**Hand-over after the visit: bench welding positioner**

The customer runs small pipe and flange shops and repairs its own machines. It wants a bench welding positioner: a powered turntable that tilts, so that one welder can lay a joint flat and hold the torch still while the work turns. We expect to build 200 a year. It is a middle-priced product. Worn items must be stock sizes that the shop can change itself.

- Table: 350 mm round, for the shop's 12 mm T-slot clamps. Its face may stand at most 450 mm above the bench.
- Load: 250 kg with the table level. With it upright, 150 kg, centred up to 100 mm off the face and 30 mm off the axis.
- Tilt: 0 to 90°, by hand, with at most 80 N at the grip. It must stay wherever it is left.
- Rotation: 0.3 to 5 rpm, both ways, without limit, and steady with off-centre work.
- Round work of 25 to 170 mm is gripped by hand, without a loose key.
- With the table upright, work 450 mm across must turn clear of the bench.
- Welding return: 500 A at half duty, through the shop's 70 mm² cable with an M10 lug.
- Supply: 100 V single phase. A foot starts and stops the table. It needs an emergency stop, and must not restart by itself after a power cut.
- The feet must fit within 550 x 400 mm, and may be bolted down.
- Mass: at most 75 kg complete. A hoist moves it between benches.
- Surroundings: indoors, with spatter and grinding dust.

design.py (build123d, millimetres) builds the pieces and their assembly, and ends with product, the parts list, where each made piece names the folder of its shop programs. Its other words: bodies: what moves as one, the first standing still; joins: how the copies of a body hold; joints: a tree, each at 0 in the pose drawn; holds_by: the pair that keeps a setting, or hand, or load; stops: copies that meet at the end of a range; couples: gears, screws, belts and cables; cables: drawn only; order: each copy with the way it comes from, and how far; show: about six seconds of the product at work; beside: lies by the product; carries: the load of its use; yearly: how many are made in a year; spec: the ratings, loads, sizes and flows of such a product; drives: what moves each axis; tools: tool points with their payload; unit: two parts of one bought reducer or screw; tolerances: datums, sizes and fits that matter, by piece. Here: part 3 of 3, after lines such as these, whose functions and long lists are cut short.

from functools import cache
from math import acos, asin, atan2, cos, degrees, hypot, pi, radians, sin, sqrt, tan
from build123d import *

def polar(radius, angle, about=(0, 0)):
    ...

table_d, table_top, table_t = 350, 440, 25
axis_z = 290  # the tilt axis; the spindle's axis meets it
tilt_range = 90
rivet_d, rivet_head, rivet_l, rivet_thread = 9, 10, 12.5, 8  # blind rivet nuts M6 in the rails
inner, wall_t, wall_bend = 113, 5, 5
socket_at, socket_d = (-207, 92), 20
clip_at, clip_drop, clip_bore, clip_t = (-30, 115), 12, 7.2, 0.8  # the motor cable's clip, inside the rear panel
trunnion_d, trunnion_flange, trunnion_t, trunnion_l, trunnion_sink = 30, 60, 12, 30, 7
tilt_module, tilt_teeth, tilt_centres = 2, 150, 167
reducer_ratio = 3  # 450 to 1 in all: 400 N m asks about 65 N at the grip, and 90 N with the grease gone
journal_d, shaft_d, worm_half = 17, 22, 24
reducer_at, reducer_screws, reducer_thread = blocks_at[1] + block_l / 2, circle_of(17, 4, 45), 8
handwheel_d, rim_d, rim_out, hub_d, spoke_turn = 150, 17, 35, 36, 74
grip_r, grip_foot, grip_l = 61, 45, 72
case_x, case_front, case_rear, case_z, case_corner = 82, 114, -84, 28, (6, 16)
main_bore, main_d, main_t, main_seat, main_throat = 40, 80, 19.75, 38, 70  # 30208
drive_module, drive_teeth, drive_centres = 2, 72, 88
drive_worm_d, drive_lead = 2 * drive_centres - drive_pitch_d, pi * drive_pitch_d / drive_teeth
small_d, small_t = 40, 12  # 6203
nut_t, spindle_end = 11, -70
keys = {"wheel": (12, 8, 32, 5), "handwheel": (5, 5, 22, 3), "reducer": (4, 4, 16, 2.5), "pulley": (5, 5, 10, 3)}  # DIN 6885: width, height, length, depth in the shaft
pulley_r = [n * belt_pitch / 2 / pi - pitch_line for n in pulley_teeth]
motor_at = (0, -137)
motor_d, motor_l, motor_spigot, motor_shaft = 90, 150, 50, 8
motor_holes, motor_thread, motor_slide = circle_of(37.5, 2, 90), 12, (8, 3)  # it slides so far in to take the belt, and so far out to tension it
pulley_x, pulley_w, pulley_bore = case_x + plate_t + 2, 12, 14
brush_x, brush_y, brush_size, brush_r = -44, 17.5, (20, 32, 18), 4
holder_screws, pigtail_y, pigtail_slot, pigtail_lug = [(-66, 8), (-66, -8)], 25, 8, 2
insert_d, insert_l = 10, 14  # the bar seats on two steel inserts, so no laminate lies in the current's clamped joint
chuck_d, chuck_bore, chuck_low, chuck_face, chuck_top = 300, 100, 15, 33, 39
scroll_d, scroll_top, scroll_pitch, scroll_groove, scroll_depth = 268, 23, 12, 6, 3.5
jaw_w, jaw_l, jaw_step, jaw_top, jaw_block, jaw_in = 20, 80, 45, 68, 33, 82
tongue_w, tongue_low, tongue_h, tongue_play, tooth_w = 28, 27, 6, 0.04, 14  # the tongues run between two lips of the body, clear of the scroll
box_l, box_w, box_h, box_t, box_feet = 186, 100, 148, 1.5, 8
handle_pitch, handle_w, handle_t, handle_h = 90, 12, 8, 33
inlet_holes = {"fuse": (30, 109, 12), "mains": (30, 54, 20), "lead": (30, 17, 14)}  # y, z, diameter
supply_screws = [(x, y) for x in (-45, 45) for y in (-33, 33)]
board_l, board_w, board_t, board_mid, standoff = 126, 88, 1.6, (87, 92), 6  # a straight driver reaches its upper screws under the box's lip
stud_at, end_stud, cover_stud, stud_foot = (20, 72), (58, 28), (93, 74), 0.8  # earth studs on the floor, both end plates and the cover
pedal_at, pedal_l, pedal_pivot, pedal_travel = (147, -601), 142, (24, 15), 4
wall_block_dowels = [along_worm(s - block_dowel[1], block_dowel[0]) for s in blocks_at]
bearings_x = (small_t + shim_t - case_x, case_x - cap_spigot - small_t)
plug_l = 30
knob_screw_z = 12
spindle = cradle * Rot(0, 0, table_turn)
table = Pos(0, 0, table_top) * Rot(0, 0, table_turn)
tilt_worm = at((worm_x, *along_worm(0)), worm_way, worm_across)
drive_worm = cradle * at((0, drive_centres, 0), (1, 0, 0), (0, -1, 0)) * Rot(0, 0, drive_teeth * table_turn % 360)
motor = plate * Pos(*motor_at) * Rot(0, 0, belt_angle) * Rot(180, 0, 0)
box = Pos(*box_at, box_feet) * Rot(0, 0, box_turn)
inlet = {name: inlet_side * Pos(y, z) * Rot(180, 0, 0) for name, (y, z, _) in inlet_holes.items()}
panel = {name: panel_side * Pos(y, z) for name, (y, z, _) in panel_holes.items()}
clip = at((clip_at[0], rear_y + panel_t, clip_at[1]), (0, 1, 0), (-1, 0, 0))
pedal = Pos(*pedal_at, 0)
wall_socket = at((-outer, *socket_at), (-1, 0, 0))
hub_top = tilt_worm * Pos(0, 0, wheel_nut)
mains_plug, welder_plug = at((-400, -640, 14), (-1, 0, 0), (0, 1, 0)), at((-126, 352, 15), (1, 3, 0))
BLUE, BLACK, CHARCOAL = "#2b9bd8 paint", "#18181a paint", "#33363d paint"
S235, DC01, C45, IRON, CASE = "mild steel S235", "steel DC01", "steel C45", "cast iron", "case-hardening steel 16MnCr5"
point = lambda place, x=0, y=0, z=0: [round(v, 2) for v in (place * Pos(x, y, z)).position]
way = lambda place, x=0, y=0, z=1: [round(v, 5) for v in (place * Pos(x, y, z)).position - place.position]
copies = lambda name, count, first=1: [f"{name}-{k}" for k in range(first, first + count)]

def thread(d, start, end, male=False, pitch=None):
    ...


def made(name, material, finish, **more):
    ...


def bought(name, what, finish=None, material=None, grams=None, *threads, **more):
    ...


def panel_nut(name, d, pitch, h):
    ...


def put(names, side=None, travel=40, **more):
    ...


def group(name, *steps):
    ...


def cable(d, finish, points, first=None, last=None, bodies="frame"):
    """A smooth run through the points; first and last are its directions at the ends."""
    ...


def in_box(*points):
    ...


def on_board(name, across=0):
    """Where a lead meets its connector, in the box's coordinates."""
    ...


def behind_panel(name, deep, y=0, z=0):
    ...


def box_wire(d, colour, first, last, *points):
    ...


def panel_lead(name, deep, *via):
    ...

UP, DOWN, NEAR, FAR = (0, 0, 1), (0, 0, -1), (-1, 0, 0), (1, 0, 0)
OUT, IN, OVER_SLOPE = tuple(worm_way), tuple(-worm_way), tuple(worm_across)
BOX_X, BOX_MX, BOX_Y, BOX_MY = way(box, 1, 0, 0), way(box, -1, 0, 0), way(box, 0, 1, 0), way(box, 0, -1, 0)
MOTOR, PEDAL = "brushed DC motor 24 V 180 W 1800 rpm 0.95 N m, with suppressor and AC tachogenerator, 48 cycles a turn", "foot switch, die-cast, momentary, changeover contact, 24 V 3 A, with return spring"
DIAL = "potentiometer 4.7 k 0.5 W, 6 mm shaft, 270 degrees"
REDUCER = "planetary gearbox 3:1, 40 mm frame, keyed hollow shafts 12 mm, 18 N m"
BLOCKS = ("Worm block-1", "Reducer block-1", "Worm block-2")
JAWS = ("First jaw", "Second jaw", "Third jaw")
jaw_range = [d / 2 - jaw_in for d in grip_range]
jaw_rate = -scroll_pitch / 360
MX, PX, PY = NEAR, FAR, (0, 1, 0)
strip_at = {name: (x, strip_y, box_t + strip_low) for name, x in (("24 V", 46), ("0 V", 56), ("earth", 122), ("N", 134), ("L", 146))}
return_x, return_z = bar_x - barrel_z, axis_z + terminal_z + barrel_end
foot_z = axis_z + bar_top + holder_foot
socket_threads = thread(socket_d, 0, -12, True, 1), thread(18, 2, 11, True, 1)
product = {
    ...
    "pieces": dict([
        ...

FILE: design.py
        *(made(name, DC01, CHARCOAL) for name in ("Box body", "Box cover", "Inlet plate", "Control panel")),
        made("Hanger", "phenolic laminate", "#3a2a28 plastic"),
        made("Speed board", "FR4", "green"),
        *(bought(name, what, "zinc steel") for name, what in {
            "Foot screw": "ISO4762 M6x16", "Tie screw": "ISO4762 M6x16", "Lug screw": "ISO4762 M6x16", "Trunnion screw": "ISO4762 M5x10", "Terminal bolt": "ISO4017 M10x25"}.items()),
        *(bought(name, what) for name, what in {
            "Cover screw": "ISO7045 M4x6", "Wall earth screw": "ISO7045 M4x6", "Lug nut": "ISO4032 M6", "Clip nut": "ISO4032 M4", "Clinch nut": "CLINCH M3", "Motor washer": "ISO7089 M6",
            "Stop peg": "ISO2338 16x28", "Block screw": "ISO4762 M8x14", "Block dowel": "ISO2338 6x14", "Handwheel washer": "ISO7089 M12",
            "Thrust washer": "ISO7089 M12", "Thrust nut": "ISO7040 M12", "Reducer screw": "ISO4762 M4x35", "Bumper": "FOOT 20x12",
            "Handwheel nut": "ISO4032 M12", "Lid screw": "ISO4762 M8x20", "Sector screw": "ISO4762 M8x20", "Sector dowel": "ISO2338 10x32", "Worm bearing inner ring": "BEARING 6203",
            "Worm bearing outer ring": "BEARING 6203", "Cap screw": "ISO4762 M4x12", "Plate screw": "ISO10642 M5x12", "Motor screw": "ISO4017 M6x16", "Pulley set screw": "ISO4026 M3x3",
            "Pulley screw": "ISO4762 M4x12", "Guard screw": "ISO4762 M4x12", "Insulator screw": "ISO4762 M5x25", "Holder screw": "ISO4762 M6x25", "Terminal washer": "ISO7089 M10",
            "Terminal nut": "ISO4032 M10", "Table screw": "ISO4762 M8x30", "Ring screw": "ISO10642 M6x16", "Chuck screw": "ISO4762 M8x35", "Lever screw": "ISO10642 M5x12",
            "Box screw": "ISO7045 M3x5", "Rubber foot": "FOOT 16x8", "Handle screw": "ISO4762 M4x8", "Hanger screw": "ISO4762 M4x8", "Supply screw": "ISO7045 M3x6", "Earth nut": "ISO4032 M4",
            "Board screw": "ISO7045 M3x6", "Knob set screw": "ISO4026 M3x6"}.items()),
        bought("Worm wheel", "stock worm wheel, throated, CuSn12, module 2, 72 teeth, for a single-start right-hand worm at 88 centres, bore 40 with keyway", "bronze", "phosphor bronze"),
        *(bought(name, REDUCER, finish, material, g, *threads) for name, finish, material, g, threads in (
            ("Reducer case", "black aluminium", "aluminium", 260, [thread(4, (*q, 0), (*q, reducer_thread)) for q in reducer_screws]), ("Reducer output", "steel", "steel", 55, []), ("Reducer input", "steel", "steel", 55, []))),
        bought("Grease nipple", "grease nipple DIN 71412 A M6", "zinc steel", "steel", None, thread(6, 0, -wall_t, True)),
        bought("Hook screw", "shoulder screw ISO 7379 6 x 12, M5", "blackened steel", "steel", None, thread(5, 0, -9.5, True)),
        bought("Standoff", "weld standoff M3 x 6, 6 across", "steel", "steel", None, thread(3, standoff, 0)),
        *(bought(name, "weld stud M4 x 8 with a 9 mm flange", "copper", "steel", None, thread(4, stud_foot, 8, True)) for name in ("Earth stud", "Clip stud")),
        bought("Rivet nut", "blind rivet nut M6, small countersunk head", "zinc steel", "steel", None, thread(6, rivet_thread - rivet_l, -rivet_l)),
        bought("Insert", "threaded insert M6, M10 outside, 14 long", "zinc steel", "steel", None, thread(6, insert_l, 0), thread(insert_d, insert_l, 0, True)),
        bought("Cable clip", "P-clip for 7 mm cable, 12 wide, M4", "black plastic", "PA6", 1),
        bought("Sign", "self-adhesive aluminium sign 100 x 70 x 1: bolt the feet down for tilted work, keep hands away while the table turns", "aluminium", "aluminium"),
        bought("Worm shim", "shim ring DIN 988, 17 x 24 x 0.3, picked from 0.1 to 0.5 to leave 0.05 of end play", "steel", "steel"),
        bought("Terminal spring washer", "conical spring washer DIN 6796, 10.5 x 23 x 2.5", "zinc steel", "spring steel"),  # drawn pressed flat
        bought("Pigtail lug", "ring lug M6 for 25 mm2 braid", "tin", "copper"),  # drawn without its barrel
        bought("Wall earth washer", "contact washer 4.3 x 12", "brass", "brass", 1),
        bought("Earth ring terminal", "ring terminal M4, 1.5 mm2", "tin", "copper"),
        bought("Hole plug", "blanking plug for 32 mm hole", "#e6e6e8 plastic", "PA6", 3),
        # four poles for motor and tachogenerator, and three for the mains, so that neither lead fits the other's place
        *(bought(name, f"round metal panel socket with {poles} pins, keyed, 250 V 15 A", "nickel", "zinc", 20, *socket_threads) for name, poles in (("Motor socket", 4), ("Mains socket", 3))),
        *(bought(name, f"round metal cable plug, {poles} poles, keyed, 250 V 15 A, with cable clamp", finish, "zinc", 35, thread(18, 2, 11, pitch=1))
          for name, poles, finish in (("Motor plug", 4, BLACK), ("Mains connector", 3, "nickel"))),
        bought("Mains plug", "moulded mains plug JIS C 8303, two poles and earth, 125 V 15 A", "#55565c plastic", "PVC", 30),
        bought("Welder plug", "welding cable plug EN 60974-12, 70 mm2, 500 A", "black rubber", "brass", 150),
        *(bought(name, "thrust ball bearing 51103, 17 x 30 x 9", "steel", "steel", g) for name, g in (("Thrust bearing shaft washer", 15), ("Thrust bearing housing washer", 10))),
        *(bought(name, "taper roller bearing 30208, 40 x 80 x 19.75", "steel", "steel", g) for name, g in (("Spindle bearing cone", 280), ("Spindle bearing cup", 140))),
        *(bought(f"{key.capitalize()} key", f"parallel key DIN 6885 A {w}x{h}x{length}", "steel", "steel") for key, (w, h, length, _) in keys.items()),
        bought("Handwheel", "dished three-spoke handwheel, 150 mm, bore 14 with keyway", "#8e8e96 aluminium", "aluminium", 480, thread(8, (*polar(grip_r, spoke_turn), grip_foot), (*polar(grip_r, spoke_turn), grip_foot - 12))),
        bought("Grip", "fixed oval grip 18 x 72, M8", "chrome", "steel", 75, thread(8, 0, -10, True)),
        bought("Wave washer", "wave spring washer 141 x 149 x 0.8, six waves, free height 4", "steel", "spring steel", flexible=True),
        bought("End cover", "rubber-cased end cover 80 x 10", "black rubber", "rubber NBR", 45),
        bought("Spindle seal", "shaft seal 50 x 80 x 8, NBR", "black rubber", "rubber NBR", 35),
        bought("Worm seal", "shaft seal 17 x 30 x 4, NBR", "black rubber", "rubber NBR", 4),
        bought("Locknut", "self-locking bearing nut M40x1.5", "steel", "steel", 100, thread(main_bore, 0, -nut_t, pitch=1.5)),
        bought("Motor stator", MOTOR, "#27324a paint", "steel", 2600, *(thread(6, (*q, 0), (*q, -motor_thread)) for q in motor_holes)),
        bought("Motor rotor", MOTOR, "steel", "steel", 1100),
        bought("Motor pulley", "timing pulley 3GT, 18 teeth, for a 9 mm belt, bore 8", "aluminium", "aluminium", 7, thread(3, (motor_shaft / 2, 0, pulley_w / 2), (pulley_r[0], 0, pulley_w / 2))),
        bought("Worm pulley", "timing pulley 3GT, 90 teeth, for a 9 mm belt, bore 14 with keyway", "aluminium", "aluminium", 175),
        bought("Pulley washer", "shaft end washer 4.3 x 20 x 1.5", "zinc steel", "steel", 4),
        bought("Belt", "timing belt 495-3GT-9, 3 mm pitch", "black rubber", "rubber CR", 12),
        bought("Carbon brush", "copper-graphite earth brush 20 x 32 x 18 with 25 mm2 flat pigtail, 250 A at half duty", "#5a3c30 copper", "copper-graphite", 62),
        bought("Cable lug", "tubular cable lug 70 mm2, M10", "tin", "copper", 45),
        bought("Lug sleeve", "terminal sleeve for 70 mm2", "#3d9a7a plastic", "PVC", 5),
        bought("Handle", "pull handle, 90 mm centres, M4", "aluminium", "aluminium", 35, *(thread(4, (k * handle_pitch / 2, 0, 0), (k * handle_pitch / 2, 0, 10)) for k in (-1, 1))),
        bought("Power supply", "enclosed power supply 100 V AC to 24 V DC 10.5 A 250 W by convection", "aluminium", "aluminium", 600, *(thread(3, (*q, 0), (*q, 6)) for q in supply_screws)),
        panel_nut("Socket nut", socket_d, 1, 3), panel_nut("Fuse nut", 12, 1, 3), panel_nut("Power switch nut", 12, 1, 3), panel_nut("Lamp nut", 8, 0.75, 3),
        panel_nut("Stop button nut", 16, 1, 4), panel_nut("Panel nut", 7, 0.75, 2), panel_nut("Toggle nut", 6, 0.75, 1.6), panel_nut("Gland nut", 16, 1.5, 4),
        bought("Fuse holder", "panel fuse holder with fuse 5 x 20, 250 V T5 A", "#3a3a3e plastic", "bakelite", 9, thread(12, 0, -11, True, 1)),
        bought("Lead bush", "strain relief bush for 11 mm cable", "#3a3a3e plastic", "PA6", 3),
        bought("Power switch", "toggle switch, two poles, 250 V 10 A", "nickel", "bakelite", 30, thread(12, -box_t, 7, True, 1)),
        bought("Pilot lamp", "LED pilot lamp 24 V 0.3 W", "#2fa84f plastic", "PC", 4, thread(8, 0, -14, True, 0.75)),
        bought("Stop button", "emergency stop button, latching, 16 mm, 24 V 3 A", "#c0281e plastic", "PA6", 18, thread(16, 0, -12, True, 1)),
        bought("Speed potentiometer", DIAL, "nickel", "steel", 18, thread(7, -box_t, 7, True, 0.75)),
        bought("Potentiometer shaft", DIAL, "aluminium", "aluminium"),
        bought("Speed knob", "knob with dial skirt and set screw, 6 mm", "black plastic", "bakelite", 7, thread(3, (3, 0, knob_screw_z), (10, 0, knob_screw_z))),
        bought("Direction switch", "toggle switch, on-off-on, 24 V 3 A", "nickel", "bakelite", 6, thread(6, -box_t, 7, True, 0.75)),
        bought("Mode switch", "toggle switch, on-on, 24 V 3 A", "nickel", "bakelite", 6, thread(6, -box_t, 7, True, 0.75)),
        bought("Run button", "push-button switch, momentary, normally open, 24 V 3 A", "#2fa84f plastic", "PA6", 5, thread(7, -box_t, 7, True, 0.75)),
        bought("Halt button", "push-button switch, momentary, normally closed, 24 V 3 A", "black plastic", "PA6", 5, thread(7, -box_t, 7, True, 0.75)),
        bought("Pedal gland", "cable gland M16x1.5", "black plastic", "PA6", 8, thread(16, 0, -8, True, 1.5)),
        bought("Pedal base", PEDAL, "#8c959f paint", "aluminium", 290),
        bought("Pedal treadle", PEDAL, "#8c959f paint", "aluminium", 190),
    ]),
    "bodies": {
        "frame": ["Near wall-1"],
        "handwheel": ["Handwheel shaft-1", "Reducer key-2", "Reducer input-1", "Handwheel key-1", "Handwheel-1", "Grip-1", "Handwheel washer-1", "Handwheel nut-1"],
        "tilt worm": ["Tilt worm-1", *copies("Thrust bearing shaft washer", 2), "Thrust washer-1", "Thrust nut-1", "Reducer key-1", "Reducer output-1"],
        "cradle": ["Gear case-1", *copies("Trunnion bush", 2), "Case lid-1", *copies("Lid screw", 4), "End cover-1", "Tilt sector-1", *copies("Sector screw", 4), "Sector dowel-1", "Stop peg-1",
                   *copies("Spindle bearing cup", 2), "Spindle seal-1", *copies("Worm bearing outer ring", 2), "Worm cap-1", *copies("Cap screw", 4), "Motor plate-1", "Belt fence-1", "Worm seal-1",
                   *copies("Plate screw", 4), "Motor stator-1", *copies("Motor washer", 2), *copies("Motor screw", 2), "Belt-1", "Belt guard-1", *copies("Guard screw", 2), "Insulator-1", *copies("Insulator screw", 2),
                   *copies("Insert", 2), "Earth bar-1", "Brush holder-1", *copies("Pigtail lug", 2), *copies("Holder screw", 2), *copies("Brush spring", 2), *copies("Carbon brush", 2),
                   "Cable lug-1", "Lug sleeve-1", "Terminal washer-1", "Terminal spring washer-1", "Terminal bolt-1", "Terminal nut-1"],
        "table": ["Table-1", "Spindle-1", *copies("Spindle bearing cone", 2), *copies("Spacer", 2), "Wheel key-1", "Worm wheel-1", "Locknut-1", *copies("Table screw", 6),
                  "Retaining ring-1", "Wave washer-1", *copies("Ring screw", 3), "Chuck body-1", *copies("Chuck screw", 3)],
        "worm": ["Drive worm-1", "Worm shim-1", *copies("Worm bearing inner ring", 2), "Pulley key-1", "Worm pulley-1", "Pulley washer-1", "Pulley screw-1"],
        "rotor": ["Motor rotor-1", "Motor pulley-1", "Pulley set screw-1"],
        "scroll": ["Scroll-1", *copies("Chuck lever", 2), *copies("Lever screw", 4)],
        **{name.lower(): [f"{name}-1"] for name in JAWS},
        "dial": ["Potentiometer shaft-1", "Speed knob-1", "Knob set screw-1"],
        "treadle": ["Pedal treadle-1"],
    },
    "joins": [
        *([f"Foot pad-{k + 1}", f"Rail-{k // 2 + 1}", "weld"] for k in range(4)),  # MAG fillets
        *([a, b, "weld"] for a in ("Rear panel-1", "Front panel-1") for b in ("Near wall-1", "Far wall-1")),
        *([f"Cover tab-{k + 1}", ("Near wall-1", "Far wall-1")[k % 2], "weld"] for k in range(6)),
        *([q, "Far wall-1", "weld"] for q in copies("Stop pad", 2)),  # placed by a jig from the trunnion's seat
        ["Belt fence-1", "Motor plate-1", "weld"], ["Clip stud-1", "Rear panel-1", "weld"],
        *([f"Rivet nut-{k + 1}", f"Rail-{k // 4 + 1}", "crimp"] for k in range(8)),
        *([f"Clinch nut-{k + 1}", "Box cover-1" if k in (6, 10) else "Box body-1", "press"] for k in range(12)),
        ["Stop peg-1", "Tilt sector-1", "press"],
        ["Sign-1", "Cover-1", "glue"],  # self-adhesive
        *([q, "Near wall-1", "snap"] for q in copies("Hole plug", 3)),
        *([f"{name}-{k + 1}", q, "press"] for name in ("Worm bush", "Block dowel") for k, q in enumerate(BLOCKS)),
        *([q, "Gear case-1", "press"] for q in (*copies("Trunnion bush", 2), "Sector dowel-1", "Spindle seal-1")),
        ["End cover-1", "Case lid-1", "press"],
        *([q, "Drive worm-1", "press"] for q in copies("Worm bearing inner ring", 2)),
        ["Worm seal-1", "Motor plate-1", "press"],
        ["Pulley screw-1", "Drive worm-1", "glue"], ["Pulley set screw-1", "Motor pulley-1", "glue"], ["Handwheel nut-1", "Handwheel shaft-1", "glue"],  # thread locker
        *([q, "Scroll-1", "glue"] for q in copies("Lever screw", 4)),  # thread locker
        ["Lug sleeve-1", "Cable lug-1", "press"],  # stretched over the barrel
        *([q, "Far wall-1", "glue"] for q in copies("Hook screw", 2)),  # thread locker
        *([q, "Box body-1", "glue"] for q in copies("Rubber foot", 4) + copies("Bumper", 2)),  # self-adhesive
        *([f"Earth stud-{k + 1}", q, "weld"] for k, q in enumerate(("Box body-1", "Inlet plate-1", "Control panel-1", "Box cover-1"))),
        *([q, "Box body-1", "weld"] for q in copies("Standoff", 4)),
        ["Lead bush-1", "Inlet plate-1", "snap"],
    ],
    "joints": [
        {"name": "tilt", "type": "hinge", "on": "frame", "moves": "cradle", "at": [0, 0, axis_z], "axis": [-1, 0, 0], "range": [0, tilt_range], "holds_by": ["Tilt sector-1", "Tilt worm-1"]},
        {"name": "tilt worm", "type": "hinge", "on": "frame", "moves": "tilt worm", "at": point(tilt_worm), "axis": list(IN), "range": [0, tilt_range * tilt_teeth]},
        {"name": "handwheel", "type": "hinge", "on": "frame", "moves": "handwheel", "at": point(hub_top), "axis": list(IN), "range": [0, tilt_range * tilt_teeth * reducer_ratio]},
        {"name": "rotation", "type": "hinge", "on": "cradle", "moves": "table", "at": [0, 0, axis_z], "axis": [0, 0, 1]},
        {"name": "worm", "type": "hinge", "on": "cradle", "moves": "worm", "at": point(drive_worm), "axis": [1, 0, 0]},
        {"name": "rotor", "type": "hinge", "on": "cradle", "moves": "rotor", "at": point(motor), "axis": [1, 0, 0]},
        {"name": "scroll", "type": "hinge", "on": "table", "moves": "scroll", "at": point(table, z=scroll_top), "axis": [0, 0, 1], "range": sorted(round(v / jaw_rate) for v in jaw_range),
         "holds_by": ["Wave washer-1", "Scroll-1"]},
        *({"name": name.lower(), "type": "slide", "on": "table", "moves": name.lower(), "at": point(table * Rot(0, 0, 120 * k), jaw_in, 0, chuck_face), "axis": way(table * Rot(0, 0, 120 * k), 1, 0, 0),
           "range": jaw_range} for k, name in enumerate(JAWS)),
        {"name": "speed dial", "type": "hinge", "on": "frame", "moves": "dial", "at": point(panel["dial"]), "axis": BOX_MX, "range": [-135, 135], "holds_by": ["Potentiometer shaft-1", "Speed potentiometer-1"]},
        {"name": "pedal", "type": "hinge", "on": "frame", "moves": "treadle", "at": point(pedal, 0, *pedal_pivot), "axis": [-1, 0, 0], "range": [0, pedal_travel], "holds_by": "hand"},  # a foot presses it, and its own spring lifts it
    ],
    "stops": [{"joint": "tilt", "at": a, "between": ["Stop peg-1", f"Stop pad-{k + 1}"]} for k, a in enumerate((0, tilt_range))],
    "couples": [
        {"follows": "tilt worm", "drive": "handwheel", "ratio": 1 / reducer_ratio, "between": ["Reducer output-1", "Reducer input-1"], "unit": True},
        {"follows": "tilt", "drive": "tilt worm", "ratio": 1 / tilt_teeth, "between": ["Tilt sector-1", "Tilt worm-1"]},
        {"follows": "worm", "drive": "rotation", "ratio": drive_teeth, "between": ["Drive worm-1", "Worm wheel-1"]},
        {"follows": "rotor", "drive": "worm", "between": ["Motor pulley-1", "Worm pulley-1"], "belt": "Belt-1"},
        *({"follows": name.lower(), "drive": "scroll", "ratio": jaw_rate, "between": [f"{name}-1", "Scroll-1"]} for name in JAWS),
    ],
    # 0.95 N m x 360 x 0.28 (the worm at a friction of 0.14) is 96 N m at the motor's rated 9.3 A; the peak is what the board's 10 A limit lets through
    "drives": [{"joint": "rotation", "by": ["Motor stator-1", "Motor rotor-1"], "rated": 90, "peak": 100, "speed": 30}],
    "tools": [{"on": "Table-1", "at": [0, 0, table_top], "payload_kg": 250}],
    # 100 V AC, 3 A: mains plug, connector, fuse T5 A in the live core, two-pole switch, power supply; earth goes to a stud on each of the box's four pieces, and to the supply.
    # 24 V DC, 10.5 A from the supply to the speed board: shunt, two reversing relays, run relay and MOSFET feed the motor (9.3 A, cut back at 10 A) through the motor lead, plug and socket.
    # The run relay closes 0.2 s after a reversing relay and opens before it; it then lays the motor on a 2.2 ohm brake resistor (7 A from top speed).
    # 24 V, 0.1 A on the board: stop button, mode switch, then the pedal, or halt button and run button with its holding relay; then direction switch and relay coils. The pilot lamp hangs ahead of the stop button.
    # The pedal's make contact acts only through a release relay, which pulls in through the pedal's break contact and then holds itself.
    # The stop button drops all five relays and cuts the 12 V. After it, or after a loss of mains, the table stands until the run button is pressed, or the pedal is let go and pressed again.
    # 12 V, 25 mA from the board's regulator: speed loop, current limit and gate driver. The tachogenerator's pair shares the motor lead, and the loop holds it to the speed potentiometer.
    # Welding return, 500 A at half duty: table, two carbon brushes, pigtails, brush holder, earth bar, 70 mm2 cable. The bar is insulated from the cradle.
    # Only 24 V reaches the machine, and its lead has no earth core, so no welding current can stray through the bearings into the mains' earth.
    "cables": [
        cable(14, "#77777c rubber", [(return_x, 0, return_z + 23), (return_x, 0, return_z - 2), (return_x - 1, 1, return_z - 14), (-163, 20, 253), (-181, 38, 222), (-203, 62, 198), (-220, 92, 180), (-224, 132, 146), (-201, 192, 100), (-150, 292, 32), point(welder_plug)],
              DOWN, way(welder_plug), ["cradle"] * 3 + ["frame"] * 8),  # it bows out round the circle that wide work sweeps on the upright table
        *(cable(3.5, "copper", [(brush_x - brush_size[0] / 2, k * pigtail_y, foot_z + 6), (x - 1, k * (pigtail_y - 2), foot_z + 6), (x, y + k * 6, foot_z + 2)], NEAR, (0, -k, -0.3), "cradle")
          for k, (x, y) in zip((1, -1), holder_screws)),
        cable(7, "black rubber", [(motor_l - case_x - 28, 0, axis_z + motor_at[1] - motor_d / 2 + 1), (39, -30, 74), (36, -120, 68), (28, -210, 84), (12, -262, 99),
                                  *(point(clip, x, -clip_drop, stud_foot + clip_t + clip_bore / 2) for x in (-10, 0, 10)), (-66, -256, 99), (-80, -218, 94), point(wall_socket, z=-12)], DOWN, NEAR, ["cradle"] + ["frame"] * 10),
        cable(11, "black rubber", [point(wall_socket, z=plug_l), (-206, -206, 86), (-280, -205, 70), (-382, -215, 37), (-446, -232, 15), (-505, -285, 7), (-530, -360, 6.5), (-490, -450, 6.5), (-400, -480, 7), (-310, -452, 14),
                                   *in_box((-25, *inlet_holes["lead"][:2]), (10, *inlet_holes["lead"][:2]))], NEAR, BOX_X),
        cable(1.8, "#c8323c plastic", [(-145, -205, 97), (-145, -197, 101), (-145, -191, 92), (-144, -198, 80), (-140, -211, 75), (-137, -218, 79), (-137, -213, 85)], (0, 1, 1), (0, 1, 1)),  # the drain wire of the tachogenerator's screen, to the plug's shell
        cable(7, "#3c3d42 rubber", [point(inlet["mains"], z=plug_l), (-274, -437, 53), (-295, -458, 31), (-326, -505, 8), (-345, -600, 7), point(mains_plug)], BOX_MX, NEAR),
        cable(9, "black rubber", [point(pedal, 0, pedal_l + 12, 12), (143, -405, 14), (118, -366, 15), (69, -357, 14), (25, -392, 6), (-5, -441, 5), (2, -492, 5), (39, -519, 5), (84, -500, 5), (104, -455, 5), (90, -412, 6), (45, -402, 14),
                                  (-12, -442, 14), (-54, -482, 6), (-60, -524, 5), (-29, -549, 5), (24, -548, 7), (76, -503, 14), (106, -430, 15), (124, -366, 6), (98, -328, 7), (58, -344, 23), (30, -386, 30),
                                  *in_box(behind_panel("pedal", -22), behind_panel("pedal", 10))], PY, BOX_MX),
        box_wire(2.4, "brown", PX, UP, (12, 30, 59), (26, 30, 75), (26, 30, 104)),
        box_wire(2.4, "brown", PX, PX, (32, 30, 109), (66, 24, 124), (130, 17, 129), behind_panel("power", 25.5, -5, 8)),
        box_wire(2.4, "blue", PX, PX, (12, 34, 51), (38, 40, 68), (54, 38, 112), (84, 32, 130), (130, 28, 130), behind_panel("power", 25.5, 5, 8)),
        box_wire(2.4, "brown", MX, DOWN, behind_panel("power", 25.5, -5, -8), (147, 16, 98), (146, 14, 60), strip_at["L"]),
        box_wire(2.4, "blue", MX, DOWN, behind_panel("power", 25.5, 5, -8), (138, 23, 96), (134, 15, 60), strip_at["N"]),
        box_wire(2.4, "green", PX, (-2, 1, -1), (12, 27, 51), (24, 32, 44), (18, 45, 36), (box_t + 1.5, end_stud[0] - 4, end_stud[1] + 2)),
        box_wire(2.4, "green", (1, 0, -1), (2, 1, -1), (box_t + 1.5, end_stud[0], end_stud[1] - 4), (8, 63, 12), (stud_at[0] - 4, stud_at[1] - 1, box_t + 1.5)),
        box_wire(2.4, "green", (1, -2, 2), DOWN, (stud_at[0] + 2, stud_at[1] - 4, box_t + 1.5), (28, 58, 26), (40, 50, 51), (80, 36, 53), (114, 17, 53), strip_at["earth"]),
        box_wire(2.4, "green", (1, 3, 0.5), (2, -1, 1), (stud_at[0] + 1, stud_at[1] + 4, box_t + 1.5), (30, 92, 6), (50, 95, 6), (100, 95, 6), (156, 95, 6), (173, 88, 8), (176, 68, 16), (box_l - box_t - 1.5, end_stud[0] + 2, end_stud[1] - 4)),
        box_wire(2.4, "green", (0, -1, 1), (-2, -1, 0), (stud_at[0] - 1, stud_at[1] - 4, box_t + 1.5), (20, 60, 30), (34, 54, 62), (66, 46, 96), (104, 36, 104), (122, 22, 88), (112, 10, 76),
                 (cover_stud[0] + 4, box_t + 1.5, cover_stud[1])),  # its loop lets the cover lie beside the open box
        *(box_wire(2.8, colour, UP, PX, strip_at[name], (strip_at[name][0] - 3, 17, 56), (26 + k, 46, 84 + k), (13, 72, 97 + k), on_board("supply", k)) for name, colour, k in (("24 V", "red", 2.5), ("0 V", "black", -2.5))),

        *(box_wire(2.8, colour, PX, PX, (10, 30, 17 + k), (26 - k, 38, 24 + k), (22 - k, 54, 46 + k), (13, 73, 68 + k), on_board("motor", k)) for colour, k in (("white", 2.5), ("black", -2.5))),
        box_wire(2, "grey", PX, PY, (10, 27, 17), (30, 28, 30), (30, 44, 72), (34, 52, 105), (31, 68, 118), on_board("tacho")),
        panel_lead("stop", 28, (147, 64, 117)), panel_lead("lamp", 22, (156, 77, 114), (154, 67, 105), (145, 70, 106)), panel_lead("dial", 13.5, (152, 56, 90), (145, 70, 96)),
        panel_lead("mode", 15.5, (160, 73, 60), (154, 63, 74), (145, 70, 83)), panel_lead("halt", 16.5, (152, 60, 60), (145, 70, 72)), panel_lead("run", 16.5, (150, 48, 57), (144, 68, 63)),
        panel_lead("direction", 15.5, (150, 32, 54), (133, 60, 54)), panel_lead("pedal", 10, (170, 28, 30), (170, 34, 44), (156, 38, 50), (126, 48, 50), (119, 68, 54)),
    ],
    "order": [
        group("near rail", put("Rail-1"), put(copies("Foot pad", 2), DOWN), put(copies("Rivet nut", 4), UP)),
        group("far rail", put("Rail-2"), put(copies("Foot pad", 2, 3), DOWN), put(copies("Rivet nut", 4, 5), UP)),
        group("housing", put("Far wall-1"), put(["Rear panel-1", "Front panel-1", "Cover tab-2", "Cover tab-4", "Cover tab-6", *copies("Stop pad", 2)], NEAR, 240), put("Clip stud-1", PY),
              group("near side", put("Near wall-1"), put(["Cover tab-1", "Cover tab-3", "Cover tab-5"], FAR)), put("@near side", NEAR)),
        put("@near rail"), put("@far rail", UP), put("@housing", UP), put(copies("Foot screw", 8), UP, 18),
        put("Near lifting lug-1", NEAR), put("Far lifting lug-1", FAR), put(copies("Lug screw", 2), NEAR), put(copies("Lug screw", 2, 3), FAR), put(copies("Lug nut", 2), FAR, 15), put(copies("Lug nut", 2, 3), NEAR, 15),
        put("Motor socket-1", NEAR), put("Socket nut-2", FAR, 15), put("Cable clip-1", PY, 15), put("Clip nut-1", PY, 15),
        put([*copies("Hook screw", 2), "Grease nipple-1"], FAR),
        *(group(f"block {k + 1}", put(q), put(f"Worm bush-{k + 1}", OUT)) for k, q in enumerate(BLOCKS)),
        group("reducer", put("@block 2"), put(["Reducer case-1", "Reducer output-1", "Reducer input-1"], OUT), put(copies("Reducer screw", 4), IN)),
        group("handwheel shaft", put("Handwheel shaft-1"), put("Reducer key-2", OVER_SLOPE, 15), put("@block 3", OUT, 110)),
        group("tilt worm", put("Tilt worm-1"), put(["Thrust bearing shaft washer-1", "Thrust bearing housing washer-1"], IN, 70), put("@block 1", IN, 70),
              put(["Thrust bearing shaft washer-2", "Thrust bearing housing washer-2"], IN), put("Thrust washer-1", IN), put("Thrust nut-1", IN),  # the nut sets 0.05 of end play
              put("Reducer key-1", OVER_SLOPE, 15), put("@reducer", OUT, 60), put("@handwheel shaft", OUT)),
        put("@tilt worm", path=[[-20, 0, 0], [0, 0, 320]]), put(copies("Block dowel", 3), FAR), put(copies("Block screw", 6), FAR),
        group("lid", put("Case lid-1"), put(["Spindle bearing cup-2", "Spindle bearing cone-2"], DOWN, 60)),
        group("worm", put("Drive worm-1"), put(["Worm bearing inner ring-2", "Worm bearing outer ring-2"], FAR)),
        group("plate", put("Motor plate-1"), put("Belt fence-1", NEAR), put("Worm seal-1", NEAR)),
        group("sector", put("Tilt sector-1"), put("Stop peg-1", FAR)),
        group("motor", put(["Motor stator-1", "Motor rotor-1"]), put("Motor pulley-1", NEAR), put("Pulley set screw-1", way(motor, 1, 0, 0), 12)),
        group("cradle", put("Gear case-1"), put("Trunnion bush-1", NEAR), put("Trunnion bush-2", FAR), put(["Spindle bearing cup-1", "Spindle bearing cone-1"], UP), put("Spindle seal-1", UP),
              put("Spindle-1", UP, 150), put("Spacer-1", DOWN, 130), put("Wheel key-1", path=[way(spindle, 10, 0, 0), [0, 0, -90]]), put("Worm wheel-1", DOWN, 100), put("Spacer-2", DOWN, 70),
              put("@lid", DOWN, 60), put(copies("Lid screw", 4), DOWN), put("Locknut-1", DOWN), put("End cover-1", DOWN),
              put("@worm", FAR, 190, lead=drive_lead, at=point(drive_worm)), put("Worm shim-1", NEAR), put(["Worm bearing inner ring-1", "Worm bearing outer ring-1"], NEAR), put("Worm cap-1", FAR), put(copies("Cap screw", 4), FAR),  # lid, cap and plate go on with flange sealant; the case is packed with grease
              put("@plate", NEAR), put(copies("Plate screw", 4), NEAR), put("@motor", path=[[30, 0, 0], [0, 0, -100]]), put(copies("Motor washer", 2), NEAR), put(copies("Motor screw", 2), NEAR),
              put("Pulley key-1", way(drive_worm, 1, 0, 0), 15), put("Worm pulley-1", NEAR), put("Pulley washer-1", NEAR), put("Pulley screw-1", NEAR),
              put("Belt-1", in_place="wound"),  # slipped on from the side with the motor slid in; then the motor is drawn out and its screws are tightened
              put("Belt guard-1", NEAR), put(copies("Guard screw", 2), FAR, 15),
              put("@sector", FAR), put("Sector dowel-1", FAR), put(copies("Sector screw", 4), FAR)),
        put("@cradle", OVER_SLOPE, 400), put("Trunnion-1", NEAR), put("Trunnion-2", FAR), put(copies("Trunnion screw", 4), NEAR), put(copies("Trunnion screw", 4, 5), FAR),
        put("Tie bar-1", (0, -1, 0), 80), put("Tie screw-1", NEAR), put("Tie screw-2", FAR),
        put(copies("Hole plug", 3), NEAR), put("Wall earth washer-1", NEAR), put("Wall earth screw-1", NEAR),
        put("Cover-1", OUT, 100), put(copies("Cover screw", 2), UP), put(copies("Cover screw", 4, 3), OUT), put("Sign-1", OUT),
        put("Handwheel key-1", OVER_SLOPE, 15), put("Handwheel-1", OUT, 60), put("Handwheel washer-1", OUT), put("Handwheel nut-1", OUT), put("Grip-1", OUT),
        put("Insulator-1", UP, 80), put(copies("Insulator screw", 2), UP), put(copies("Insert", 2), UP), put("Earth bar-1", UP, 60), put("Brush holder-1", UP), put(copies("Pigtail lug", 2), UP), put(copies("Holder screw", 2), UP),
        put(copies("Brush spring", 2), UP, 50), put(copies("Carbon brush", 2), UP),
        group("return lug", put("Cable lug-1"), put("Lug sleeve-1", DOWN)), put("@return lug", NEAR), put("Terminal washer-1", NEAR), put("Terminal bolt-1", NEAR),
        *(put(q, path=[[14, 0, 0], [0, 60, 0]]) for q in ("Terminal spring washer-1", "Terminal nut-1")),
        put("Table-1", UP), put(copies("Table screw", 6), UP),
        group("scroll", put("Scroll-1"), put(copies("Chuck lever", 2), DOWN), put(copies("Lever screw", 4), DOWN)),
        group("chuck", put("Chuck body-1"), *(put(f"{name}-1", way(table * Rot(0, 0, 120 * k), 1, 0, 0), 80) for k, name in enumerate(JAWS)),
              put("@scroll", DOWN), put("Wave washer-1", DOWN), put("Retaining ring-1", DOWN), put(copies("Ring screw", 3), DOWN)),
        put("@chuck", UP), put(copies("Chuck screw", 3), UP, 50),
        group("box cover", put("Box cover-1"), put("Clinch nut-7", BOX_X, 10), put("Clinch nut-11", BOX_MX, 10), put("Earth stud-4", BOX_Y), put("Earth ring terminal-4", BOX_Y), put("Earth nut-4", BOX_Y)),
        group("inlet", put("Inlet plate-1"), put("Earth stud-2", BOX_X), put(["Mains socket-1", "Fuse holder-1", "Lead bush-1"], BOX_MX),
              put(["Socket nut-1", "Fuse nut-1", "Earth ring terminal-2"], BOX_X), put("Earth nut-2", BOX_X)),
        group("panel", put("Control panel-1"), put("Earth stud-3", BOX_MX), put(["Earth ring terminal-3", "Power switch-1", "Speed potentiometer-1", "Potentiometer shaft-1", "Direction switch-1", "Mode switch-1", "Run button-1", "Halt button-1"], BOX_MX),
              put(["Pilot lamp-1", "Stop button-1", "Pedal gland-1", "Power switch nut-1", *copies("Panel nut", 3), *copies("Toggle nut", 2)], BOX_X),
              put(["Earth nut-3", "Lamp nut-1", "Stop button nut-1", "Gland nut-1"], BOX_MX), put("Speed knob-1", BOX_X), put("Knob set screw-1", BOX_Y, 15)),
        group("box", put("Box body-1"), put(copies("Clinch nut", 4), BOX_Y, 10), put([f"Clinch nut-{k}" for k in (5, 6, 8)], BOX_X, 10), put("Clinch nut-12", BOX_MX, 10),
              put(copies("Clinch nut", 2, 9), path=[way(box, -5, 0, 0), way(box, 0, -20, 0), way(box, 30, 0, 0)]), put("Hanger-1", BOX_Y), put(copies("Hanger screw", 2), BOX_MY, 110), put("Handle-1", UP), put(copies("Handle screw", 2), path=[[0, 0, -25], way(box, 0, -70, 0)]),
              *(put(q, path=[[0, 0, 20], way(box, 0, -70, 0)]) for q in ("Earth stud-1", "Earth ring terminal-1", "Earth nut-1")),
              put(copies("Standoff", 4), BOX_MY, 110), put(copies("Rubber foot", 4), DOWN), put(copies("Bumper", 2), BOX_Y),
              put("Power supply-1", path=[[0, 0, 13], way(box, 0, -100, 0)]), put(copies("Supply screw", 4), DOWN),
              put("Speed board-1", path=[way(box, 0, -12, 0), [0, 0, -2], way(box, 0, -90, 0)]), put(copies("Board screw", 4), BOX_MY, 110),
              put("@inlet", BOX_MX), put([f"Box screw-{k}" for k in (5, 6, 8)], BOX_MX), put("@panel", BOX_X), put([f"Box screw-{k}" for k in (9, 10, 12)], BOX_X),
              put("@box cover", BOX_MY, 60), put(copies("Box screw", 4), BOX_MY), put("Box screw-7", BOX_MX), put("Box screw-11", BOX_X)),  # all is wired through the open side, and the cover goes on last
        put("@box", UP, 200), put("Mains connector-1", BOX_MX), put("Motor plug-1", NEAR), put(["Pedal base-1", "Pedal treadle-1"], UP, 80), put(["Mains plug-1", "Welder plug-1"], UP),
    ],
    "show": [
        {"move": {"scroll": 360}, "seconds": 1},
        {"move": {"handwheel": 60 * tilt_teeth * reducer_ratio}, "seconds": 2},
        {"move": {"speed dial": 135, "pedal": pedal_travel}, "seconds": 0.4},
        {"move": {"rotation": 105}, "seconds": 3.5, "steady": True},
    ],
    "carries": [{"on": ["Table-1"], "newtons": 2450}],  # for work on the tilted table, the four feet are bolted to the bench
    "beside": ["Box body-1"],
    "tolerances": {
        # each wall's dowel holes are reamed in the set-up that bores its trunnion's seat, and so set the worm's centres
        "Far wall": {"datums": [[0, -100, 240], [wall_t / 2, trunnion_d / 2, axis_z]], "features": [{"at": [wall_t / 2, *q], "position": 0.05} for q in wall_block_dowels]},
        "Chuck body": {"features": [{"at": [chuck_d / 3, jaw_w / 2 + 2, z], "place": 0.02} for z in (tongue_low, tongue_low + tongue_h)]},
        "Drive worm": {"features": [{"at": [journal_d / 2, 0, z], "size": "js5"} for z in (bearings_x[0] - small_t / 2, bearings_x[1] + small_t / 2)]},
    },
    "spec": {
        "grams": 64000,
        "volts": 100, "watts": 250,
        # tilt: 150 kg, 100 off the upright table, with table and chuck; rotation: 150 kg, 30 off centre
        "work": [{"drive": "handwheel", "by": "hand", "out": "tilt", "travel": tilt_range, "newtons": 400000},
                 {"drive": "scroll", "by": "hand", "out": "first jaw", "travel": jaw_range[1] - jaw_range[0], "newtons": 820}],  # 50 N m, with a hand on each lever
        "loads": [{"on": "Table-1", "newtons": 2450, "way": [0, 0, -1]}, {"joint": "tilt", "newton_metres": 400}, {"joint": "rotation", "newton_metres": 45}],
    },
}
